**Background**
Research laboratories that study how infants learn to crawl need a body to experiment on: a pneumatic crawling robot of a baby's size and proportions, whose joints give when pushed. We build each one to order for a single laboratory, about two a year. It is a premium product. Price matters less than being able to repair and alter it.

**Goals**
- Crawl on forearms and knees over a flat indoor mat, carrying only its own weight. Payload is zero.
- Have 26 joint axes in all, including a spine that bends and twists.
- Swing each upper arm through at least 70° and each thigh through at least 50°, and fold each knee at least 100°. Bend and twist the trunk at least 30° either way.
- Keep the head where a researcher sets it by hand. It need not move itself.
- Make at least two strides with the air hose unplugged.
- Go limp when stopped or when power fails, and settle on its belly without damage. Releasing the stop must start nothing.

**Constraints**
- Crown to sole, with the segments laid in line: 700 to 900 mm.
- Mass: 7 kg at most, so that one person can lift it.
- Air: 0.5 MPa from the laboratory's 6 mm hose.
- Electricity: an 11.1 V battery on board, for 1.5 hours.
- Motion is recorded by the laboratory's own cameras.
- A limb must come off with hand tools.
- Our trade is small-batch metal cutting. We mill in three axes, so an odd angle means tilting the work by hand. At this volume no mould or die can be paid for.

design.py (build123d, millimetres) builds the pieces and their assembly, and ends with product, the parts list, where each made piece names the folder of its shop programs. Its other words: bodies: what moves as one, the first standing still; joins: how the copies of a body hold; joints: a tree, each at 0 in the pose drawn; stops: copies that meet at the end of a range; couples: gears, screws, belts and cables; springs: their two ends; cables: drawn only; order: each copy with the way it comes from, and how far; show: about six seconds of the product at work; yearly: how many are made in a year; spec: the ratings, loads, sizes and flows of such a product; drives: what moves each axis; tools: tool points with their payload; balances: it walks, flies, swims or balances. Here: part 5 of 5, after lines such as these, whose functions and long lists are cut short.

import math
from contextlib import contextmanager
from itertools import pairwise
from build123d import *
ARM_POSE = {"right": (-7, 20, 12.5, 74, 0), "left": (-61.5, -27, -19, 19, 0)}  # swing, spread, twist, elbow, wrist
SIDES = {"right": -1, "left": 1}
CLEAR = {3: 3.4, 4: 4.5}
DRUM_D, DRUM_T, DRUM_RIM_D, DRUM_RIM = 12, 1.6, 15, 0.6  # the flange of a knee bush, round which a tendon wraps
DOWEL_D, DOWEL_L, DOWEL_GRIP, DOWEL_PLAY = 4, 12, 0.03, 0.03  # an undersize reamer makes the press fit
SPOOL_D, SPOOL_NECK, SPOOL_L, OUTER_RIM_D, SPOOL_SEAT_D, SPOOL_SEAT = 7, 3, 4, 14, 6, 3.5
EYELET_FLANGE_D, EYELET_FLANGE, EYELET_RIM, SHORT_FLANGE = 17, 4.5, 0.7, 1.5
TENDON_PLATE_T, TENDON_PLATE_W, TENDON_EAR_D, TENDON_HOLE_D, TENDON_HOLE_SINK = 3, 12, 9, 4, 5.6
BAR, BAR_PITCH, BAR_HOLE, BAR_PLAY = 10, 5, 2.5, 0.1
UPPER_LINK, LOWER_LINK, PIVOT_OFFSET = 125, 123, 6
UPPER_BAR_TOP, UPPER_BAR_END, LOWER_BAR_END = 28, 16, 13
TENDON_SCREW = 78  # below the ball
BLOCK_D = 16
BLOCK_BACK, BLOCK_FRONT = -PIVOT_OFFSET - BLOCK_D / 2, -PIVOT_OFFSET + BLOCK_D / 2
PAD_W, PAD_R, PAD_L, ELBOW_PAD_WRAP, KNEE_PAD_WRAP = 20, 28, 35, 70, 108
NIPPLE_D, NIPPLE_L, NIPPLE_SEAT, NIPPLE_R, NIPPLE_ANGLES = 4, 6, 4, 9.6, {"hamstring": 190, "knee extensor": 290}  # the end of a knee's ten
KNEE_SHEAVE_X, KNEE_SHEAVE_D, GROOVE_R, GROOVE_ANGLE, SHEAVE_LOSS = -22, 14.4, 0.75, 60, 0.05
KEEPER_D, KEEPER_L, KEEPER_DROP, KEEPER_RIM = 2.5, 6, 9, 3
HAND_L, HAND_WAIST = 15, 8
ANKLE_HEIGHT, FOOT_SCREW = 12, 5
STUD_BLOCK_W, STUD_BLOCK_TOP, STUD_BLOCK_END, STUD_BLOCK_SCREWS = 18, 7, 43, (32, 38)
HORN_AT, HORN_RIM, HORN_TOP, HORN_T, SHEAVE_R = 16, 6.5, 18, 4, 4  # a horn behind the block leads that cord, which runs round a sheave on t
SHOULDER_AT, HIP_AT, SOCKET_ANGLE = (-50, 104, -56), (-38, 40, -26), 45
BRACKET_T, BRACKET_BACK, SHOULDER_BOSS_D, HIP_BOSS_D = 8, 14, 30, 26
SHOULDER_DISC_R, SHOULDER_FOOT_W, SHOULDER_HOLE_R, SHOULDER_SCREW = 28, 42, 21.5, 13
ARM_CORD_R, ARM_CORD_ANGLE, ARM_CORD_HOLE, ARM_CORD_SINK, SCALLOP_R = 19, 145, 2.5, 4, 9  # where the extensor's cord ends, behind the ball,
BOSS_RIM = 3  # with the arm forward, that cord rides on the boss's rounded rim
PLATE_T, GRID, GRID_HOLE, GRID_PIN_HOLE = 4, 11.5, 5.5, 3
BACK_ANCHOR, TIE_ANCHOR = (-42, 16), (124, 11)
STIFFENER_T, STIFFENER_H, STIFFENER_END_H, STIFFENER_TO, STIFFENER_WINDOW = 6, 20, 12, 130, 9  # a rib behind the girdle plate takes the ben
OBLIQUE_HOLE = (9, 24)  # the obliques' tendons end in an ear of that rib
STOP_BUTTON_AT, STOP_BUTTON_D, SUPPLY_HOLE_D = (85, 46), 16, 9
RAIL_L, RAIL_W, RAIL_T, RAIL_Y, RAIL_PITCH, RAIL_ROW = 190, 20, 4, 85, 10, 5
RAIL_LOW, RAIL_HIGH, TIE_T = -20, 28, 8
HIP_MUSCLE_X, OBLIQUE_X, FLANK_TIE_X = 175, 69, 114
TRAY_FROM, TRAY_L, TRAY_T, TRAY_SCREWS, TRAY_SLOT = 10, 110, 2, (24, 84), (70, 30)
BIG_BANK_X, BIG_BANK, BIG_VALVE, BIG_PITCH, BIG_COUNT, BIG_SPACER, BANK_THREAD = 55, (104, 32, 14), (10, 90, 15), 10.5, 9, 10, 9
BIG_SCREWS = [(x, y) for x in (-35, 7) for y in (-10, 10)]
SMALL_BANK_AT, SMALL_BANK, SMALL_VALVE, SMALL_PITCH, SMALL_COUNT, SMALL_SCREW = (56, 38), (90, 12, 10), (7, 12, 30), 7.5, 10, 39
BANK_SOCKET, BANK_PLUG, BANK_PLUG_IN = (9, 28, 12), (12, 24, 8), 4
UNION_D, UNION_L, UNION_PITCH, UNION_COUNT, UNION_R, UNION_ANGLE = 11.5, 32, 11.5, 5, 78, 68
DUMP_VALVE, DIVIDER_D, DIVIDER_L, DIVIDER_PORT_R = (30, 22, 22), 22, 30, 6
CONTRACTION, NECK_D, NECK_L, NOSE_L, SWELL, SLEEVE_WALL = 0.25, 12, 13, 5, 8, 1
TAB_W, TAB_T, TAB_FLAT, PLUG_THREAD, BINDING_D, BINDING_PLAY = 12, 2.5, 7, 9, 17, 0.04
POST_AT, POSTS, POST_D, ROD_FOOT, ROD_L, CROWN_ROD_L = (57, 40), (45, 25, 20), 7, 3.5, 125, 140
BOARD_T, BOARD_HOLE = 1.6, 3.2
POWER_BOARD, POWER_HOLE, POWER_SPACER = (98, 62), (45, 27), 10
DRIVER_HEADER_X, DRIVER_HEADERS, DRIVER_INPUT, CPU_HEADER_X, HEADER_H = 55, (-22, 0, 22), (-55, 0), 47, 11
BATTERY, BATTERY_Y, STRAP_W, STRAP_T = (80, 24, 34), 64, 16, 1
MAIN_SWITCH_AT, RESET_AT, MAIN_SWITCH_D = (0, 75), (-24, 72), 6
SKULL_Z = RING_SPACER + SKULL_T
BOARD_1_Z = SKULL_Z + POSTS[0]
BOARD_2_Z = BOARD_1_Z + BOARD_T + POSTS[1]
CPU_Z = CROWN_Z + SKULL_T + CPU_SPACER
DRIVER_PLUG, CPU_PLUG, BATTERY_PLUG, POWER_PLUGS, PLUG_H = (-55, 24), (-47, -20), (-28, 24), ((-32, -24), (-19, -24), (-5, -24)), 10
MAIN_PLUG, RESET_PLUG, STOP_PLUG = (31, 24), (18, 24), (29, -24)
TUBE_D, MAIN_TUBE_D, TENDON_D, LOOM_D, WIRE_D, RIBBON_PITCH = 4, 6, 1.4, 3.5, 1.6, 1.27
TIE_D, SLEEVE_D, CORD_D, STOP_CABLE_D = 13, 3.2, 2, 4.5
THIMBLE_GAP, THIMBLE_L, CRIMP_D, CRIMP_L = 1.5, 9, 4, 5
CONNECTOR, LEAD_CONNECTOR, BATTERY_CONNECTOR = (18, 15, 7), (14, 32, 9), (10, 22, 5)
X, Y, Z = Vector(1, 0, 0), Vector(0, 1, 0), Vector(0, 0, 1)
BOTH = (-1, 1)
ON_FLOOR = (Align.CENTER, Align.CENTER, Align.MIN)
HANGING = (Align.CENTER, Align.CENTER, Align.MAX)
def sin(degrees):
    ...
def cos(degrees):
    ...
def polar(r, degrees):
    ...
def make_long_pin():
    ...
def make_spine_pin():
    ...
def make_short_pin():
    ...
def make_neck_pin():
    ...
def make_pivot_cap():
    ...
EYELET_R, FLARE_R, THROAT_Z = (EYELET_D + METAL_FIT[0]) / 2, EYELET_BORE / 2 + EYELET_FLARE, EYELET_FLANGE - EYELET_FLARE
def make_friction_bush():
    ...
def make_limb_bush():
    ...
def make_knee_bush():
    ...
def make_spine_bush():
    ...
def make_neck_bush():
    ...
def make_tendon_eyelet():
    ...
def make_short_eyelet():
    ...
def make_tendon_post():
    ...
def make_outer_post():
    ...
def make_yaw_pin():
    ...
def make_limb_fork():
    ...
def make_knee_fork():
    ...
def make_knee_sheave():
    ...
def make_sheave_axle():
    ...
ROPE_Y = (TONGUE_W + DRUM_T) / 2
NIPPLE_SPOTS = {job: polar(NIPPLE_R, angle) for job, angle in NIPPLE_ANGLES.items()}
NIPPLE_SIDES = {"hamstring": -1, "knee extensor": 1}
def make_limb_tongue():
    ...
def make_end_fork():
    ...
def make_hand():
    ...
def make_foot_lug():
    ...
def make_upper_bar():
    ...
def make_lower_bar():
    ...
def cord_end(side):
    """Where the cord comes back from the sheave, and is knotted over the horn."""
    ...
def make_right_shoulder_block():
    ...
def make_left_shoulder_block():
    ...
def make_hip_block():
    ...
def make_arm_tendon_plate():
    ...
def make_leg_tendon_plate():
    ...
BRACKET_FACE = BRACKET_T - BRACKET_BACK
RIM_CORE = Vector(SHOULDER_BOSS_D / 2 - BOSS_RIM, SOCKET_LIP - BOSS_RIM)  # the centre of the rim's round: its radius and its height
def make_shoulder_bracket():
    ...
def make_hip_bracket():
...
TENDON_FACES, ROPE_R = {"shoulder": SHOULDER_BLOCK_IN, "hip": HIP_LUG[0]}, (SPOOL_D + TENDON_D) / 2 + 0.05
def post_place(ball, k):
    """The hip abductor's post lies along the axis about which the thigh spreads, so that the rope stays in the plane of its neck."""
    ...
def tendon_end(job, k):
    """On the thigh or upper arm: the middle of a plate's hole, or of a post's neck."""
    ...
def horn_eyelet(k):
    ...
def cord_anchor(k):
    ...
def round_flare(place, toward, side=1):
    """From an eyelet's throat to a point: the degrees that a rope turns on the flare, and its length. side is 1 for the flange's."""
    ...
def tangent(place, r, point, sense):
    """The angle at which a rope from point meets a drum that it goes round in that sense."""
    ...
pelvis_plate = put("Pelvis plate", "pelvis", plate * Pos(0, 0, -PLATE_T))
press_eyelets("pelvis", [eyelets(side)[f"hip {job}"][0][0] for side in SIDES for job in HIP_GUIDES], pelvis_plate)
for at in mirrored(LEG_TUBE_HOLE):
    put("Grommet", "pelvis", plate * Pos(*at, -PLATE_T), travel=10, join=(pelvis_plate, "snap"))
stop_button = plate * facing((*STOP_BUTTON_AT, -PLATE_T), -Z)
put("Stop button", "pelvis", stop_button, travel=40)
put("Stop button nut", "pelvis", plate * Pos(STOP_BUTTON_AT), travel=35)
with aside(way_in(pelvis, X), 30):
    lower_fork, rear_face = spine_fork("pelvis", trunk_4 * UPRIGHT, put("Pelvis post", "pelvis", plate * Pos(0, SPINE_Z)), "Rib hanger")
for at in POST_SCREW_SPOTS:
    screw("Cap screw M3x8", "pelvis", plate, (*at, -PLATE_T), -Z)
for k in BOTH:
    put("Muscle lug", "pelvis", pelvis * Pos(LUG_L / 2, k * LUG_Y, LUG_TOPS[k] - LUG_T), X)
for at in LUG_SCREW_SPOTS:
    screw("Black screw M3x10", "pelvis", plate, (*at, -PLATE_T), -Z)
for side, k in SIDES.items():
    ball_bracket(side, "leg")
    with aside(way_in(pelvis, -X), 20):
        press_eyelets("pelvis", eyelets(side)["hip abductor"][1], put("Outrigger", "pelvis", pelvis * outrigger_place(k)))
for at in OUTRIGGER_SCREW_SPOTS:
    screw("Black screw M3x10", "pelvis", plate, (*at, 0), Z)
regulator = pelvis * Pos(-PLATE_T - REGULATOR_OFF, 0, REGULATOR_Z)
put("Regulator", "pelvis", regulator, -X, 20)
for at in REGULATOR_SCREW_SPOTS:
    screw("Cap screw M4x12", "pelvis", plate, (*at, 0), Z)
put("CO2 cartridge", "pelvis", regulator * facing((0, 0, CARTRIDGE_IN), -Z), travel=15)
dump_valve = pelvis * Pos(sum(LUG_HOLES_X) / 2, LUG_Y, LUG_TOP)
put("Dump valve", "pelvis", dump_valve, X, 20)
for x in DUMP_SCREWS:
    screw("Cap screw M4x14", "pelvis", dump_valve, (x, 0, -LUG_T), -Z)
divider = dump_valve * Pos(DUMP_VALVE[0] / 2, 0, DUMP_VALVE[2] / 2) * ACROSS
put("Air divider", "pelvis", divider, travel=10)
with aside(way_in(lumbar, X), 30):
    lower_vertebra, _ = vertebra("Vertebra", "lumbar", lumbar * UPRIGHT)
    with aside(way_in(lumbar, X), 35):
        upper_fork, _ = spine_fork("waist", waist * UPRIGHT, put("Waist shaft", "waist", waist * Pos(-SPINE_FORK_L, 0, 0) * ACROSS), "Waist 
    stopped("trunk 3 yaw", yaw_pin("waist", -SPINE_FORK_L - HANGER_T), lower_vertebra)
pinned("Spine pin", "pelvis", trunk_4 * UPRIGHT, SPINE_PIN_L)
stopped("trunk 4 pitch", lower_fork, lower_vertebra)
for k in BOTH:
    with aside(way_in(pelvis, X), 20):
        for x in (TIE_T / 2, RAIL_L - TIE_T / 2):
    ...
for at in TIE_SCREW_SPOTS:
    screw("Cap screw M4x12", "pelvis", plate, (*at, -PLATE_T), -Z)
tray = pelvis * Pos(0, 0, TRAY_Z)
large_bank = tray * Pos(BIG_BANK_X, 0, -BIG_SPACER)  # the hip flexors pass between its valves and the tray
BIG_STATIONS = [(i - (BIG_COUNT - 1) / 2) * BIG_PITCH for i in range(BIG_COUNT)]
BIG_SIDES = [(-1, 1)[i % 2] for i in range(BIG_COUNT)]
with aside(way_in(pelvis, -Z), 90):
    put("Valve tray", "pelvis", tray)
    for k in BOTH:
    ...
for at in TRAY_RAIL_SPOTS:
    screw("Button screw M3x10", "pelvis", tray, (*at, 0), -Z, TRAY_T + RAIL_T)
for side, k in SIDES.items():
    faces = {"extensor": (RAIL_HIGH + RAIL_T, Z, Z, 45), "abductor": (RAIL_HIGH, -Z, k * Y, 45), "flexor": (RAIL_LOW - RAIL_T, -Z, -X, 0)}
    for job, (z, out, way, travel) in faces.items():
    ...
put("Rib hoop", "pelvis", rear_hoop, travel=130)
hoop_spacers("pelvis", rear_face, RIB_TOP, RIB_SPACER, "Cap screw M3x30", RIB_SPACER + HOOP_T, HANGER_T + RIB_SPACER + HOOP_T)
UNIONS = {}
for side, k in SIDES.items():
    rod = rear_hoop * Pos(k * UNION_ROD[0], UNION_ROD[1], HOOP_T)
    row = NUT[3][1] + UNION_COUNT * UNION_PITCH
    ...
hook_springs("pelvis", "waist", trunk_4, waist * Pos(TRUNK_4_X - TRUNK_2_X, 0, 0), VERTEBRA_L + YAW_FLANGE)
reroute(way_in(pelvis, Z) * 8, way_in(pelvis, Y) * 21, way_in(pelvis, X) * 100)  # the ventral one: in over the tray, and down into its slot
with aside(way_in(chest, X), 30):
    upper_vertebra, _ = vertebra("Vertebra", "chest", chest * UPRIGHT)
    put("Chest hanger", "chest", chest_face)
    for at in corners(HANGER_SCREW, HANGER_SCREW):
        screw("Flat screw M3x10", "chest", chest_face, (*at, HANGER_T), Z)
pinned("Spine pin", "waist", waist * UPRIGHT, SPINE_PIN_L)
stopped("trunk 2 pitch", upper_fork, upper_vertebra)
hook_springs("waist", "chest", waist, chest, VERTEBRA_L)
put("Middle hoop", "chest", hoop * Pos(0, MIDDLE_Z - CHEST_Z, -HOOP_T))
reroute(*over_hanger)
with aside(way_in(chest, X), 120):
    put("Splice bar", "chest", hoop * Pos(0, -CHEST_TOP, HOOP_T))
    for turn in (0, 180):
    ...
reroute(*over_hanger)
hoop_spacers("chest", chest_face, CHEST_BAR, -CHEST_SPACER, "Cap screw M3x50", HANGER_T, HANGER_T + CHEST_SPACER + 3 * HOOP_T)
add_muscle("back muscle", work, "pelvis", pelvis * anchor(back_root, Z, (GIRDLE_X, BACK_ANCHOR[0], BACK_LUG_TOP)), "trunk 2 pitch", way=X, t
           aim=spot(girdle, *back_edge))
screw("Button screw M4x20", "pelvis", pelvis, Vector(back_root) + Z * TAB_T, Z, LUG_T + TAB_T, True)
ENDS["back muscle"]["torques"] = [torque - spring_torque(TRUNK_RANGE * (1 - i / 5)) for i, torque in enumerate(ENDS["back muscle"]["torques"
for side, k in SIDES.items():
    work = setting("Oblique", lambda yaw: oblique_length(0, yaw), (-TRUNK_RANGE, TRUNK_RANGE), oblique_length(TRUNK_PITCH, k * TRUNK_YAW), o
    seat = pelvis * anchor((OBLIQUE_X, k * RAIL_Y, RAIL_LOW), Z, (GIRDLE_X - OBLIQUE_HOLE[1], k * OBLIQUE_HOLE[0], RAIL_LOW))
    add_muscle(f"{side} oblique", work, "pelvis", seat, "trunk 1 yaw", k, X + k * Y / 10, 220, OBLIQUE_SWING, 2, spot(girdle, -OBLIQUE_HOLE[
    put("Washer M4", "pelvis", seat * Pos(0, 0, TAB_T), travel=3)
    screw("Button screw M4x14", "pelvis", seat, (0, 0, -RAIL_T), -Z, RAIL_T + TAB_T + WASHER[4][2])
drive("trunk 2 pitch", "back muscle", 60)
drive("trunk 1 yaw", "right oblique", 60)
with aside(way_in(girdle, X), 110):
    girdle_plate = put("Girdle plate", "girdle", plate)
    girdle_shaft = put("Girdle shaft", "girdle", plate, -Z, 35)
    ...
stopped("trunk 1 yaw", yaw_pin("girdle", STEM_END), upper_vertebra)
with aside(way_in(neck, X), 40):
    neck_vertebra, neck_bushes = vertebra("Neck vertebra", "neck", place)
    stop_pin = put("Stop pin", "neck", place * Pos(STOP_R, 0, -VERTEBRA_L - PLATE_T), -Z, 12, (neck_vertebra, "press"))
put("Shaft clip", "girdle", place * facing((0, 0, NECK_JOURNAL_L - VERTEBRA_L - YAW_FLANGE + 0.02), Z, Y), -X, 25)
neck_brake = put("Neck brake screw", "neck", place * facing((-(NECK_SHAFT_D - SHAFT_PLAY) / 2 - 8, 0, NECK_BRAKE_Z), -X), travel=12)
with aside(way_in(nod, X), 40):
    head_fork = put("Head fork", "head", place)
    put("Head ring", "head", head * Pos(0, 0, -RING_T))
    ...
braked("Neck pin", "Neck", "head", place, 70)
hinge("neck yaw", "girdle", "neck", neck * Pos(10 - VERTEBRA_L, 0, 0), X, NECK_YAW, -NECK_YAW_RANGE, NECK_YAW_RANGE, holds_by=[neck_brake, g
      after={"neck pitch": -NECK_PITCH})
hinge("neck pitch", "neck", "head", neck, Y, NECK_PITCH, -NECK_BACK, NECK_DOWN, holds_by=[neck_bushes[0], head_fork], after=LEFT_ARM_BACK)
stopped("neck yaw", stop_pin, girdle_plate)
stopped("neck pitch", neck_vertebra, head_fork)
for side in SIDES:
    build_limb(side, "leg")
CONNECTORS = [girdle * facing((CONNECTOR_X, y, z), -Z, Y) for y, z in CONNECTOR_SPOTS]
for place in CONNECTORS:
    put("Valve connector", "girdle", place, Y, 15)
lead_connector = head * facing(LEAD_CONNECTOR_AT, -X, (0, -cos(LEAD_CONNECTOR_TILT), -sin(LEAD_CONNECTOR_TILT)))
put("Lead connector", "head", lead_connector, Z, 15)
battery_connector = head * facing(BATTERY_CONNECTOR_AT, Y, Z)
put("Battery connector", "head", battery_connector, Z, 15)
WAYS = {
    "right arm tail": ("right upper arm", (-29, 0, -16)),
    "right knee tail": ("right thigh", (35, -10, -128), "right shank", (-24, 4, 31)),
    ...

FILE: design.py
RAINBOW = [f"{colour} plastic" for colour in ("#7a4024", "#cc2222", "#ee7a20", "#eed234", "#22904a", "#2a48b8", "#7a3ca8", "#9a9aa0", "white", "black")]


def port(body, place, point, way=None):
    """A point of a cable, given in place's coordinates, and the way in which the cable runs there."""
    return (body, spot(place, Vector(point)), None if way is None else way_in(place, way).normalized())


def on(body, point, way=None):
    return port(body, FRAMES[body], point, way)


def course(name, start, end):
    points = []
    for item in WAYS[name]:
        if isinstance(item, str):
            body = item
        else:
            points.append(on(body, item))
    points = [start, *points, end]
    chords = [(b[1] - a[1]).normalized() for a, b in pairwise(points)]
    ways = [chords[0], *((a + b).normalized() for a, b in pairwise(chords)), chords[-1]]
    return [(body, at, way if given is None else given) for (body, at, given), way in zip(points, ways)]


def cable(d, finish, points):
    CABLES.append({"d": d, "finish": finish, "through": [[body, numbers(at), numbers(way)] for body, at, way in points]})


def tube(name, start, end, d=TUBE_D):
    cable(d, "black plastic", course(name, start, end))


def ribbon(name, d, colours, start, end, across, on_chest=False):
    """Wires side by side. across: the way they spread at the start; on_chest: they turn to lie flat on the girdle."""
    rows = []
    for body, at, way in course(name, start, end):
        if on_chest and body == "girdle":
            forward = way_in(girdle, X)
            across = forward.cross(way) + way_in(girdle, Y) * abs(forward.dot(way))
        across = (across - way * across.dot(way)).normalized()
        rows.append((body, at, way, across))
    for i, colour in enumerate(colours):
        cable(d, colour, [(body, at + side * d * (i - (len(colours) - 1) / 2), way) for body, at, way, side in rows])


def braid(name, d, start, end, across):
    """An empty braid lies flat, twice as wide as thick."""
    ribbon(name, d, ["black fabric"] * 2, start, end, across)


def straight(*corners):
    """Rope that is taut from corner to corner, with a short bend at each."""
    points = []
    for i, ((first, a, _), (second, b, _)) in enumerate(pairwise(corners)):
        way, cut = (b - a).normalized(), min(3, (b - a).length * 0.4)
        points += [(first, a + way * cut * (i > 0), way), (second, b - way * cut * (i < len(corners) - 2), way)]
    return points


def flare(body, place, toward, side=1):
    """The rope's way from an eyelet's throat round one flare, until it points at toward; side is 1 for the flange's."""
    far, turn = spot(place.inverse(), toward), round_flare(place, toward, side)[0]
    out, count = Vector(far.X, far.Y).normalized(), math.ceil(turn / 45)
    return [port(body, place, out * FLARE_R * (1 - cos(a)) + Z * (THROAT_Z + side * FLARE_R * sin(a)), out * sin(a) + Z * side * cos(a)) for a in (turn * i / count for i in range(count + 1))]


def backward(points):
    return [(body, at, -way) for body, at, way in points[::-1]]


def wound(body, place, r, first, last, z0, z1):
    """Rope round the z of place, from one angle to another."""
    count, sense = math.ceil(abs(last - first) / 45), math.copysign(1, last - first)
    return [port(body, place, (*polar(r, a), z0 + (z1 - z0) * i / count), polar(sense, a + 90)) for i in range(count + 1) for a in [first + (last - first) * i / count]]


def round_post(body, neck, source, leave, sense, turns):
    """Round a post's neck, with so many whole turns side by side."""
    first, shift = tangent(neck, ROPE_R, source, sense), (SPOOL_NECK - TENDON_D - 0.2) / 2 * turns
    return wound(body, neck, ROPE_R, first, first + sense * (360 * turns + sense * (tangent(neck, ROPE_R, leave, -sense) - first) % 360), shift, -shift)


def thimble(body, eye, thickness, source):
    """A rope's way from its crimp through the hole of a plate and back, pulled toward source; eye: in the middle of the hole. Draws the crimp."""
    r, far = thickness / 2 + THIMBLE_GAP, spot(eye.inverse(), source)
    centre = Vector(far.X, far.Y).normalized() * (r + 1)
    way = (far - centre).normalized()
    across = (Z - way * way.Z).normalized()
    crimp = lambda j: [port(body, eye, centre + way * (THIMBLE_L + along) + across * j * TENDON_D / 2, -j * way if j else way) for along in (CRIMP_L, 0)[::j or -1]]
    cable(CRIMP_D, "aluminium", crimp(0))
    return [*crimp(1), *(port(body, eye, centre + (across * cos(a) - way * sin(a)) * r, -across * sin(a) - way * cos(a)) for a in range(0, 181, 45)), *crimp(-1)]


def through(body, guide, source, toward):
    """Through one eyelet, or two back to back."""
    entry, out = backward(flare(body, guide[0], source, 1 if len(guide) > 1 else -1)), flare(body, guide[-1], toward)
    return entry + out[len(guide) == 1:]


def tendon(side, job, end):
    """Steel rope from a muscle's tip through its guides; end(source) gives its way on the limb."""
    parent, tip = "pelvis" if job.startswith("hip") else "girdle", ENDS[f"{side} {job}"]["tip"]
    guides = [[FRAMES[parent] * place for place in guide] for guide in eyelets(side)[job]]
    last, points = end(spot(guides[-1][-1], 0, 0, EYELET_FLANGE / 2)), [tip]
    for guide, toward in zip(guides, [*(spot(guide[0], 0, 0, EYELET_FLANGE) for guide in guides[1:]), last[0][1]]):
        points += through(parent, guide, points[-1][1], toward)
    points[0] = (*tip[:2], points[1][2])
    return points + last

def over_rim(k, start, end):
    """The corner that the arm's cord makes on the rim of the shoulder's boss."""
    bracket, clear = girdle * bracket_place(SHOULDER_AT, k), BOSS_RIM + CORD_D / 2 + 0.2
    a, b = (spot(bracket.inverse(), point) for point in (start, end))
    core = lambda point: Vector(point.X, point.Y).normalized() * RIM_CORE.X + Z * RIM_CORE.Y
    near = min((a + (b - a) * i / 50 for i in range(50)), key=lambda point: (point - core(point)).length)
    return [port("girdle", bracket, core(near) + (near - core(near)).normalized() * clear)] * ((near - core(near)).length < clear)


def arm_cord(side):
    """From a knot over the horn round the muscle's sheave, and through the horn's eyelet to a knot behind the bracket."""
    k, arm, muscle = SIDES[side], f"{side} upper arm", f"{side} shoulder extensor"
    sheave = wound(muscle, FRAMES[muscle] * Pos(SHEAVE_X, 0, 0) * Plane.XZ.location, SHEAVE_R, 270, 90, 0, 0)
    mouth, knot = (on("girdle", spot(cord_anchor(k), 0, 0, z)) for z in (0, -BRACKET_T - 1))
    lead = lambda toward: through(arm, [FRAMES[arm] * horn_eyelet(k)], sheave[-1][1], toward[1])
    bends = [*over_rim(k, lead(mouth)[-1][1], mouth[1]), mouth, knot]
    horn = lead(bends[0])
    cable(CORD_D, "black fabric", [*(on(arm, cord_end(k) + Z * z, -Z) for z in (1, -HORN_T)), *sheave, *horn, *straight(horn[-1], *bends)[1:]])


def knee_tendon(side, job, sense):
    """Runs between tongue and cheek, round the bush's drum, to its nipple; the extensor's passes its sheave first. sense is 1 for the way that the knee folds."""
    thigh, shank, r, y = f"{side} thigh", f"{side} shank", (DRUM_D + TENDON_D) / 2 + 0.05, NIPPLE_SIDES[job] * ROPE_Y
    drum = FRAMES[f"{side} knee"] * facing((0, y, 0), -Y, X)
    body, tip, _ = ENDS[f"{side} {job}"]["tip"]
    end = on(shank, (NIPPLE_SPOTS[job][0], y, NIPPLE_SPOTS[job][1]))[1]
    sheave = drum * Pos(KNEE_SHEAVE_X, 0)
    wrap = wound(thigh, sheave, r, tangent(sheave, r, tip, sense) % 360, 270, 0, 0) if job == "knee extensor" else []
    first = tangent(drum, r, wrap[-1][1] if wrap else tip, sense)
    wrap += wound(thigh, drum, r, first, first + sense * (sense * (tangent(drum, r, end, -sense) - first) % 360), 0, 0)
    cable(TENDON_D, "steel", [(body, tip, wrap[0][2]), *wrap, (shank, end - wrap[-1][2] * NIPPLE_D / 2, wrap[-1][2])])


# A tendon is greased steel rope, 7 x 49, of 1200 N. It is threaded through its eyelets, screwed into its muscle by a swaged stud, and set to length there with the air off.
# The braids of the flank ties and of the back muscle end in tabs under the girdle's washers, and the others are tied on. The ties are elastic, and pull spine and feet straight
for side, k in SIDES.items():
    thigh, arm, shank, foot = (f"{side} {part}" for part in ("thigh", "upper arm", "shank", "foot"))
    for job, body in (("hip flexor", thigh), ("hip extensor", thigh), ("shoulder adductor", arm), ("shoulder flexor", arm)):
        points = tendon(side, job, lambda source: thimble(body, FRAMES[body] * tendon_end(job, k), TENDON_PLATE_T, source))
        cable(TENDON_D, "steel", points)
    # The hip abductor takes a turn round its post. The shoulder flexor's dead end goes on from its crimp, across the block's front and over the outer post. Both end in an eye on the bar, their crimp in a black sleeve
    for body in (thigh, arm):
        edge = on(body, (0, k * (STUD_BLOCK_W / 2 + TENDON_D), -STUD_BLOCK_END - 2))
        end = on(body, (0, k * (BAR + SPOOL_NECK) / 2, 3 + TENDON_D - TENDON_SCREW))
        if body == thigh:
            rope = tendon(side, "hip abductor", lambda source: round_post(body, FRAMES[body] * tendon_end("hip abductor", k), source, edge[1], -1, 1))
        else:
            corner = on(body, (BLOCK_D / 2 + TENDON_D, k * (STUD_BLOCK_W / 2 + TENDON_D), -UPPER_BAR_TOP))
            over = round_post(body, FRAMES[body] * post_place("shoulder", k) * Pos(0, 0, SPOOL_NECK / 2), corner[1], edge[1], -k, 0)
            rope = straight(points[-1], corner, over[0])[:-1] + over
        cable(TENDON_D, "steel", rope + straight(rope[-1], edge, end)[1:])
        run = end[1] - edge[1]
        cable(SLEEVE_D, "black plastic", [(body, edge[1] + run * share, run.normalized()) for share in (0.12, 0.78)])
    arm_cord(side)  # HMPE of 3500 N
    body, tip, _ = ENDS[f"{side} oblique"]["tip"]
    eye = thimble("girdle", stiffener * Pos(k * OBLIQUE_HOLE[0], OBLIQUE_HOLE[1], STIFFENER_T / 2), STIFFENER_T, tip)
    cable(TENDON_D, "steel", [(body, tip, eye[0][2]), *eye])
    knee_tendon(side, "knee extensor", 1)
    knee_tendon(side, "hamstring", -1)
    # These two braids go on from their muscles and cover the tendons; they stretch easily, and carry nothing
    shoulder = LIMBS[side, "arm"][3]
    body, tip, way = ENDS[f"{side} shoulder extensor"]["tip"]
    braid(f"{side} arm tail", 6, (body, tip - way * 4 - way_in(FRAMES[arm], X) * 9, way), port("girdle", shoulder, (*polar(SHOULDER_DISC_R - 2, -k * (ARM_CORD_ANGLE + 10)), BRACKET_FACE + 2)), way_in(FRAMES[arm], Y))
    body, tip, way = ENDS[f"{side} knee extensor"]["tip"]
    braid(f"{side} knee tail", 7, (body, tip - way * 1 + way_in(FRAMES[thigh], X) * 7, way), on(shank, (4 - PAD_R, 0, 13), (-0.3, 0, -1)), way_in(FRAMES[thigh], Y))
    braid(f"{side} flank tie", 6.5, on("girdle", (PLATE_T + 3.4, k * (TIE_ANCHOR[0] + 8), TIE_ANCHOR[1]), k * Y), on("pelvis", (FLANK_TIE_X, k * (RAIL_Y + RAIL_W / 2 + 4), RAIL_HIGH + RAIL_T)), way_in(girdle, Z))
    cable(TIE_D, "black fabric", course(f"{side} shin tie", on(shank, (BLOCK_BACK - TIE_D / 2 - 1, 0, -PAD_L)), on(foot, (22, 0, 3))))
    cable(TIE_D, "black fabric", course(f"{side} calf tie", on(shank, (BAR / 2 - PIVOT_OFFSET + TIE_D / 2, 0, -46)), on(foot, (-21, 0, -ANKLE_HEIGHT))))
braid("back tail", 6, ENDS["back muscle"]["tip"], on("girdle", (PLATE_T + 3.2, BACK_ANCHOR[0], BACK_ANCHOR[1] + 8), -Z), way_in(pelvis, Y))

# Air supply
tube("supply", port("pelvis", regulator, REGULATOR_OUTLET, X), port("pelvis", dump_valve, (-DUMP_VALVE[0] / 2 - DUMP_INLET, 0, DUMP_VALVE[2] / 2), X), MAIN_TUBE_D)
branches = [port("pelvis", divider, (*at, DIVIDER_L), Z) for at in DIVIDER_PORTS]
tube("large bank feed", branches[0], port("pelvis", large_bank, (BIG_BANK[0] / 2 + 7, 0, -BIG_BANK[2] / 2), -X))
for (side, k), branch in zip(SIDES.items(), branches[1:]):
    tube(f"{side} bank feed", branch, port("pelvis", tray, (SMALL_BANK_AT[0] + SMALL_BANK[0] / 2 + 7, k * SMALL_BANK_AT[1], TRAY_T + SMALL_BANK[2] / 2), -X))

# A tube to each muscle; those of the small valves part at the unions on the flanks
LARGE_VALVES = ("right knee extensor", "left knee extensor", "back muscle", "left hip abductor", "right hip abductor", "left hip extensor", "right hip extensor",
                "left hip flexor", "right hip flexor")
for muscle, x, k in zip(LARGE_VALVES, BIG_STATIONS, BIG_SIDES):
    tube(muscle, port("pelvis", large_bank, (x, k * 14, -BIG_BANK[2] - BIG_VALVE[2] - 7), k * Y), ENDS[muscle]["barb"])
for side, k in SIDES.items():
    muscles = [f"{side} {job}" for job in ("hamstring", "oblique", "shoulder extensor", "shoulder adductor", "shoulder flexor")]
    for i, (muscle, union) in enumerate(zip(muscles, UNIONS[side])):
        outlet = (SMALL_BANK_AT[0] + (i - 2) * 2 * SMALL_PITCH, k * (SMALL_BANK_AT[1] + SMALL_BANK[1] / 2), TRAY_T + SMALL_BANK[2] / 2)
        tube(f"{side} union {i + 1}", port("pelvis", tray, outlet, k * Y), port("pelvis", union, (0, 0, UNION_L / 2), -Z))
        tube(muscle, port("pelvis", union, (0, 0, -UNION_L / 2), -Z), ENDS[muscle]["barb"])

# Valve ribbons and looms. The upper driver board is turned half round, so that its ribbons leave to the right.
DRIVER_PLACES = {"left": head * Pos(0, 0, BOARD_1_Z + BOARD_T), "right": head * Pos(0, 0, BOARD_2_Z + BOARD_T) * Rot(0, 0, 180)}
for (side, y), connector in zip(((side, y) for side in SIDES for y in DRIVER_HEADERS), CONNECTORS):
    ribbon(f"{side} ribbon {DRIVER_HEADERS.index(y) + 1}", RIBBON_PITCH, RAINBOW, port("head", DRIVER_PLACES[side], (DRIVER_HEADER_X, y, HEADER_H), X),
           port("girdle", connector, (0, CONNECTOR[1] / 2, 0), -Y), way_in(DRIVER_PLACES[side], -Y), True)
PLUG_BACK = BANK_PLUG[0] - BANK_PLUG_IN
large = [port("pelvis", large_bank * LARGE_SOCKET.location, (PLUG_BACK, y, 0), -X) for y in (-7, 0, 7)]
small = {(k, j): port("pelvis", tray * Pos(SMALL_BANK_AT[0], k * SMALL_BANK_AT[1], TRAY_T) * SMALL_SOCKET.location, (PLUG_BACK, -5 * j, 0), -X) for k in BOTH for j in BOTH}
LOOMS = ((0, 0, small[-1, 1]), (1, 0, large[0]), (2, 0, large[1]), (3, 0, large[2]), (4, -4, small[-1, -1]), (4, 4, small[1, -1]), (5, 0, small[1, 1]))
for n, (i, x, end) in enumerate(LOOMS):
    cable(LOOM_D, ("black plastic", "#1c3c2c plastic", "#5c1820 plastic")[n % 3], course(f"loom {n + 1}", port("girdle", CONNECTORS[i], (x, -CONNECTOR[1] / 2, 0), -Y), end))

# Wiring of the head
cpu, power = head * Pos(0, 0, CPU_Z + BOARD_T), head * Pos(0, 0, SKULL_Z + POWER_SPACER + BOARD_T)
plug = lambda board, at, way: port("head", board, (*at, PLUG_H), way)
for (side, board), k, at in zip(DRIVER_PLACES.items(), BOTH, POWER_PLUGS[1:]):
    ribbon(f"{side} driver data", RIBBON_PITCH, RAINBOW, port("head", cpu, (k * CPU_HEADER_X, 0, HEADER_H), k * X), port("head", board, (*DRIVER_INPUT, HEADER_H), X), way_in(head, Y))
    ribbon(f"{side} driver power", WIRE_D, ("#b81830 plastic", "#b81830 plastic", "#eed234 plastic", "black plastic"), plug(power, at, Z), plug(board, DRIVER_PLUG, -Z), way_in(head, X))
lead_in, lead_out = (port("head", lead_connector, (0, k * LEAD_CONNECTOR[1] / 2, 0), Y) for k in BOTH)
LOGIC_WIRES = ("#eed234 plastic", "#1c5a3c plastic", "white plastic")
ribbon("logic power", WIRE_D, LOGIC_WIRES, plug(power, POWER_PLUGS[0], Z), lead_in, way_in(head, X))
ribbon("controller power", WIRE_D, LOGIC_WIRES, lead_out, plug(cpu, CPU_PLUG, -Z), way_in(lead_connector, X))
battery_in, battery_out = (port("head", battery_connector, (0, k * BATTERY_CONNECTOR[1] / 2, 0), Y) for k in BOTH)
BATTERY_WIRES = ("#c01850 plastic", "black plastic")  # AWG 18, as the XT30 and the board's JST VH plug take
ribbon("battery lead", 2.6, BATTERY_WIRES, on("head", (-BATTERY[0] / 2, BATTERY_Y, SKULL_Z + 8), -X), battery_in, way_in(head, Z))
ribbon("board lead", 2.6, BATTERY_WIRES, battery_out, port("head", power, (*BATTERY_PLUG, PLUG_H + 6), -Z), way_in(head, Z))
ribbon("main switch lead", WIRE_D, ("#b81830 plastic", "black plastic"), port("head", main_switch, (0, 0, -MAIN_SWITCH_DEPTH), -Z), plug(power, MAIN_PLUG, -Z), way_in(head, X))
ribbon("reset lead", WIRE_D, ("#2a48b8 plastic",) * 2, port("head", reset_button, (0, 0, -MAIN_SWITCH_DEPTH), -Z), plug(power, RESET_PLUG, -Z), way_in(head, X))
stop_tabs = port("pelvis", stop_button, (0, 0, -STOP_BUTTON_DEPTH), Z)
cable(STOP_CABLE_D, "black plastic", course("stop cable", port("head", power, (*STOP_PLUG, PLUG_H + 6), Z), stop_tabs))  # six cores; two go on from the button to the dump valve
cable(2.5, "black plastic", course("dump valve lead", port("pelvis", stop_button, (0, 5.5, -STOP_BUTTON_DEPTH), -Z), port("pelvis", dump_valve, (0, DUMP_COIL[1] / 2, DUMP_VALVE[2] + DUMP_COIL[2] / 2), -Y)))

# A green tie gathers the ribbons
TIE_AT, TIE_SIZE = (58, -23, -71), (10, 15)
cable(2.2, "#1c5a4c plastic", [on("girdle", Vector(TIE_AT) + Vector(TIE_SIZE[0] * cos(a), TIE_SIZE[1] * sin(a)), (-TIE_SIZE[0] * sin(a), TIE_SIZE[1] * cos(a), 0)) for a in range(0, 361, 45)])

STRIDE = {"trunk 2 pitch": (-3, -3, -3), "trunk 4 pitch": (-3, -3, -3), "trunk 1 yaw": (5, 6, 2), "trunk 3 yaw": (2, 2, 1),
          "right shoulder.turn": (-28, -42, -18), "right shoulder.lean": (-14, -20, -8), "right elbow": (0, -42, -12),
          "left shoulder.turn": (8, 16, 6), "left shoulder.lean": (0, 5, 5), "left elbow": (10, 40, 15),
          "right hip.turn": (15, 40, 22), "right hip.lean": (4, 8, 12), "right knee": (-10, -40, 10),
          "left hip.turn": (-15, -35, -10), "left hip.lean": (2, 2, 2), "left knee": (-12, -21, -15)}
SHOW = [{"move": {joint: (*angles, 0)[beat] for joint, angles in STRIDE.items()}, "seconds": 0.8} for beat in range(4)] * 2

# ---------------------------------------------------------------- assembly


def copies(piece, shape):
    return [place * shape for place in PLACES[piece]]


if __name__ == "__main__":
    assembly = Compound(children=[
        *copies("Pelvis plate", make_pelvis_plate()),  # Pelvis plate
        *copies("Girdle plate", make_girdle_plate()),  # Girdle plate
        *copies("Rib hanger", make_rib_hanger()),  # Rib hanger
        *copies("Waist hanger", make_waist_hanger()),  # Waist hanger
        *copies("Chest hanger", make_chest_hanger()),  # Chest hanger
        *copies("Rib hoop", make_rib_hoop()),  # Rib hoop
        *copies("Middle hoop", make_middle_hoop()),  # Middle hoop
        *copies("Chest hoop half", make_chest_hoop_half()),  # Chest hoop half
        *copies("Muscle foot", make_muscle_foot()),  # Muscle foot
        *copies("Girdle stiffener", make_girdle_stiffener()),  # Girdle stiffener
        *copies("Guide riser", make_guide_riser()),  # Guide riser
        *copies("Anchor riser", make_anchor_riser()),  # Anchor riser
        *copies("Hip bracket", make_hip_bracket()),  # Hip bracket
        *copies("Shoulder bracket", make_shoulder_bracket()),  # Shoulder bracket
        *copies("Rail", make_rail()),  # Rail
        *copies("Rail tie", make_rail_tie()),  # Rail tie
        *copies("Muscle lug", make_muscle_lug()),  # Muscle lug
        *copies("Valve tray", make_valve_tray()),  # Valve tray
        *copies("Guide bar", make_guide_bar()),  # Guide bar
        *copies("Outrigger", make_outrigger()),  # Outrigger
        *copies("Spine fork", make_spine_fork()),  # Spine fork
        *copies("Vertebra", make_vertebra()),  # Vertebra
        *copies("Neck vertebra", make_neck_vertebra()),  # Neck vertebra
        *copies("Head fork", make_head_fork()),  # Head fork
        *copies("Splice bar", make_splice_bar()),  # Splice bar
        *copies("Head ring", make_head_ring()),  # Head ring
        *copies("Right shoulder block", make_right_shoulder_block()),  # Right shoulder block
        *copies("Left shoulder block", make_left_shoulder_block()),  # Left shoulder block
        *copies("Hip block", make_hip_block()),  # Hip block
        *copies("Upper bar", make_upper_bar()),  # Upper bar
        *copies("Lower bar", make_lower_bar()),  # Lower bar
        *copies("Limb fork", make_limb_fork()),  # Limb fork
        *copies("Knee fork", make_knee_fork()),  # Knee fork
        *copies("Limb tongue", make_limb_tongue()),  # Limb tongue
        *copies("End fork", make_end_fork()),  # End fork
        *copies("Hand", make_hand()),  # Hand
        *copies("Foot lug", make_foot_lug()),  # Foot lug
        *copies("Foot plate", make_foot_plate()),  # Foot plate
        *copies("Pelvis post", make_pelvis_post()),  # Pelvis post
        *copies("Waist shaft", make_waist_shaft()),  # Waist shaft
        *copies("Girdle shaft", make_girdle_shaft()),  # Girdle shaft
        *copies("Spine pin", make_spine_pin()),  # Spine pin
        *copies("Long pin", make_long_pin()),  # Long pin
        *copies("Short pin", make_short_pin()),  # Short pin
        *copies("Neck pin", make_neck_pin()),  # Neck pin
        *copies("Pivot cap", make_pivot_cap()),  # Pivot cap
        *copies("Tendon post", make_tendon_post()),  # Tendon post
        *copies("Outer post", make_outer_post()),  # Outer post
        *copies("Yaw pin", make_yaw_pin()),  # Yaw pin
        *copies("Arm tendon plate", make_arm_tendon_plate()),  # Arm tendon plate
        *copies("Leg tendon plate", make_leg_tendon_plate()),  # Leg tendon plate
        *copies("Friction bush", make_friction_bush()),  # Friction bush
        *copies("Limb bush", make_limb_bush()),  # Limb bush
        *copies("Eye", make_eye()),  # Eye
        *copies("Eye block", make_eye_block()),  # Eye block
        *copies("Spine bush", make_spine_bush()),  # Spine bush
        *copies("Neck bush", make_neck_bush()),  # Neck bush
        *copies("Knee bush", make_knee_bush()),  # Knee bush
        *copies("Knee sheave", make_knee_sheave()),  # Knee sheave
        *copies("Sheave axle", make_sheave_axle()),  # Sheave axle
        *copies("Tendon eyelet", make_tendon_eyelet()),  # Tendon eyelet
        *copies("Short eyelet", make_short_eyelet()),  # Short eyelet
        *copies("Dorsal spring", make_dorsal_spring()),  # Dorsal spring
        *copies("Ventral spring", make_ventral_spring()),  # Ventral spring
        *copies("Skull plate", make_skull_plate()),  # Skull plate
        *copies("Crown plate", make_crown_plate()),  # Crown plate
        *copies("Elbow pad", make_elbow_pad()),  # Elbow pad
        *copies("Knee pad", make_knee_pad()),  # Knee pad
        *copies("Toe pad", make_toe_pad()),  # Toe pad
        *copies("Driver board", make_driver_board()),  # Driver board
        *copies("Controller board", make_controller_board()),  # Controller board
        *copies("Power board", make_power_board()),  # Power board
        *copies("Black screw M3x10", make_screw("ISO4762", 3, 10)),  # Black screw M3x10
        *copies("Black screw M3x14", make_screw("ISO4762", 3, 14)),  # Black screw M3x14
        *copies("Black screw M3x6", make_screw("ISO4762", 3, 6)),  # Black screw M3x6
        *copies("Black screw M3x30", make_screw("ISO4762", 3, 30)),  # Black screw M3x30
        *copies("Black button screw M3x10", make_screw("ISO7380", 3, 10)),  # Black button screw M3x10
        *copies("Black button screw M3x12", make_screw("ISO7380", 3, 12)),  # Black button screw M3x12
        *copies("Black button screw M3x16", make_screw("ISO7380", 3, 16)),  # Black button screw M3x16
        *copies("Black button screw M3x20", make_screw("ISO7380", 3, 20)),  # Black button screw M3x20
        *copies("Cap screw M3x8", make_screw("ISO4762", 3, 8)),  # Cap screw M3x8
        *copies("Cap screw M3x20", make_screw("ISO4762", 3, 20)),  # Cap screw M3x20
        *copies("Cap screw M3x25", make_screw("ISO4762", 3, 25)),  # Cap screw M3x25
        *copies("Cap screw M3x30", make_screw("ISO4762", 3, 30)),  # Cap screw M3x30
        *copies("Cap screw M3x35", make_screw("ISO4762", 3, 35)),  # Cap screw M3x35
        *copies("Cap screw M3x50", make_screw("ISO4762", 3, 50)),  # Cap screw M3x50
        *copies("Cap screw M4x12", make_screw("ISO4762", 4, 12)),  # Cap screw M4x12
        *copies("Cap screw M4x14", make_screw("ISO4762", 4, 14)),  # Cap screw M4x14
        *copies("Button screw M3x8", make_screw("ISO7380", 3, 8)),  # Button screw M3x8
        *copies("Button screw M3x10", make_screw("ISO7380", 3, 10)),  # Button screw M3x10
        *copies("Button screw M3x12", make_screw("ISO7380", 3, 12)),  # Button screw M3x12
        *copies("Button screw M3x16", make_screw("ISO7380", 3, 16)),  # Button screw M3x16
        *copies("Button screw M4x14", make_screw("ISO7380", 4, 14)),  # Button screw M4x14
        *copies("Button screw M4x20", make_screw("ISO7380", 4, 20)),  # Button screw M4x20
        *copies("Flat screw M3x8", make_screw("ISO10642", 3, 8)),  # Flat screw M3x8
        *copies("Flat screw M3x10", make_screw("ISO10642", 3, 10)),  # Flat screw M3x10
        *copies("Flat screw M4x12", make_screw("ISO10642", 4, 12)),  # Flat screw M4x12
        *copies("Nut M3", make_nut(3)),  # Nut M3
        *copies("Lock nut M3", make_nut(3, locking=True)),  # Lock nut M3
        *copies("Washer M3", make_sleeve(*WASHER[3])),  # Washer M3
        *copies("Lock nut M4", make_nut(4, locking=True)),  # Lock nut M4
        *copies("Washer M4", make_sleeve(*WASHER[4])),  # Washer M4
        *copies("Head rod", make_rod(3, ROD_L, HANGING)),  # Head rod
        *copies("Crown rod", make_rod(3, CROWN_ROD_L, HANGING)),  # Crown rod
        *copies("Union rod", make_rod(3, UNION_ROD_L, HANGING)),  # Union rod
        *copies("Spring pin", make_spring_pin()),  # Spring pin
        *copies("Stop pin", make_rod(DOWEL_D, DOWEL_L, ON_FLOOR)),  # Stop pin
        *copies("Dowel pin", make_rod(DOWEL_D, DOWEL_L, ON_FLOOR)),  # Dowel pin
        *copies("Keeper pin", make_rod(KEEPER_D, KEEPER_L, ON_FLOOR)),  # Keeper pin
        *copies("Yaw bush", make_yaw_bush()),  # Yaw bush
        *copies("Wrist disc spring", make_disc_spring("Wrist")),  # Wrist disc spring
        *copies("Neck disc spring", make_disc_spring("Neck")),  # Neck disc spring
        *copies("Neck brake screw", make_rod(4, 8, HANGING)),  # Neck brake screw
        *copies("Shaft clip", make_e_clip()),  # Shaft clip
        *copies("Metal spacer 3", make_sleeve(3.2, 6, 3)),  # Metal spacer 3
        *copies("Metal spacer 5", make_sleeve(3.2, 6, 5)),  # Metal spacer 5
        *copies("Metal spacer 10", make_sleeve(3.2, 6, 10)),  # Metal spacer 10
        *copies("Metal spacer 30", make_sleeve(3.2, 6, 30)),  # Metal spacer 30
        *copies("Metal spacer 14", make_sleeve(3.2, 6, 14)),  # Metal spacer 14
        *copies("White spacer 10", make_sleeve(3.2, POST_D, 10)),  # White spacer 10
        *copies("White spacer 12", make_sleeve(3.2, POST_D, 12)),  # White spacer 12

        *copies("White spacer 45", make_sleeve(3.2, POST_D, 45)),  # White spacer 45
        *copies("White spacer 25", make_sleeve(3.2, POST_D, 25)),  # White spacer 25
        *copies("White spacer 20", make_sleeve(3.2, POST_D, 20)),  # White spacer 20
        *copies("Ball socket", make_ball_socket()),  # Ball socket
        *copies("Ball stud", make_ball_stud()),  # Ball stud
        *copies("Arm muscle", make_muscle("Arm")),  # Arm muscle
        *copies("Arm muscle end", make_muscle_end("Arm")),  # Arm muscle end
        *copies("Thigh muscle", make_muscle("Thigh")),  # Thigh muscle
        *copies("Thigh muscle end", make_muscle_end("Thigh")),  # Thigh muscle end
        *copies("Hip muscle", make_muscle("Hip")),  # Hip muscle
        *copies("Hip muscle end", make_muscle_end("Hip")),  # Hip muscle end
        *copies("Back muscle", make_muscle("Back")),  # Back muscle
        *copies("Back muscle end", make_muscle_end("Back")),  # Back muscle end
        *copies("Inner chest muscle", make_muscle("Inner chest")),  # Inner chest muscle
        *copies("Inner chest muscle end", make_muscle_end("Inner chest")),  # Inner chest muscle end
        *copies("Outer chest muscle", make_muscle("Outer chest")),  # Outer chest muscle
        *copies("Outer chest muscle end", make_muscle_end("Outer chest")),  # Outer chest muscle end
        *copies("Oblique muscle", make_muscle("Oblique")),  # Oblique muscle
        *copies("Oblique muscle end", make_muscle_end("Oblique")),  # Oblique muscle end
        *copies("Muscle binding", make_sleeve(NECK_D + BINDING_PLAY, BINDING_D, NECK_L - 0.4)),  # Muscle binding
        *copies("Right elbow tie", make_elbow_tie(ARM_POSE["right"][3])),  # Right elbow tie
        *copies("Left elbow tie", make_elbow_tie(ARM_POSE["left"][3])),  # Left elbow tie
        *copies("Braid tab", make_sleeve(CLEAR[4], TAB_W + 1, TAB_T)),  # Braid tab
        *copies("Rope nipple", make_rod(NIPPLE_D, NIPPLE_L, ON_FLOOR)),  # Rope nipple
        *copies("Foot wrap", make_foot_wrap()),  # Foot wrap
        *copies("Large manifold", make_manifold(BIG_BANK, BIG_SCREWS, LARGE_SOCKET)),  # Large manifold
        *copies("Large valve", make_large_valve()),  # Large valve
        *copies("Valve elbow", make_valve_elbow()),  # Valve elbow
        *copies("Large bank relief valve", make_small_valve()),  # Large bank relief valve
        *copies("Large bank plug", make_bank_plug()),  # Large bank plug
        *copies("Small manifold", make_manifold(SMALL_BANK, SMALL_SCREWS, SMALL_SOCKET)),  # Small manifold
        *copies("Small valve", make_small_valve()),  # Small valve
        *copies("Small bank relief valve", make_small_valve()),  # Small bank relief valve
        *copies("Small bank plug", make_bank_plug()),  # Small bank plug
        *copies("Air divider", make_air_divider()),  # Air divider
        *copies("Union", make_union()),  # Union
        *copies("Regulator", make_regulator()),  # Regulator
        *copies("CO2 cartridge", make_cartridge()),  # CO2 cartridge
        *copies("Dump valve", make_dump_valve()),  # Dump valve
        *copies("Stop button", make_stop_button()),  # Stop button
        *copies("Stop button nut", make_panel_nut(STOP_BUTTON_D, 19, 4)),  # Stop button nut
        *copies("Main switch", make_main_switch()),  # Main switch
        *copies("Main switch nut", make_panel_nut(MAIN_SWITCH_D, 8, 2)),  # Main switch nut
        *copies("Reset button", make_reset_button()),  # Reset button
        *copies("Reset button nut", make_panel_nut(MAIN_SWITCH_D, 8, 2)),  # Reset button nut
        *copies("Grommet", make_grommet()),  # Grommet
        *copies("Battery", make_battery()),  # Battery
        *copies("Battery strap", make_battery_strap()),  # Battery strap
        *copies("Valve connector", make_connector(CONNECTOR)),  # Valve connector
        *copies("Lead connector", make_connector(LEAD_CONNECTOR)),  # Lead connector
        *copies("Battery connector", make_connector(BATTERY_CONNECTOR)),  # Battery connector
    ])

product = {
    "name": "7II pneumatic crawling infant robot",
    "yearly": 2,
    "pieces": PIECES,
    "bodies": BODIES,
    "joins": JOINS,
    "joints": JOINTS,
    "stops": STOPS,
    "couples": COUPLES,
    "springs": SPRINGS,
    "drives": DRIVES,
    "tools": [{"on": f"Hand-{i + 1}", "at": numbers(spot(place, 0, 0, -HAND_L)), "payload_kg": 0} for i, place in enumerate(PLACES["Hand"])],
    "cables": CABLES,
    "order": STEPS[0],
    "show": SHOW,
    "balances": True,  # it crawls on forearms and knees, and sinks onto its hoops without air
    "spec": {"grams": 5440, "volts": 11.1, "run_hours": 1.5},
}
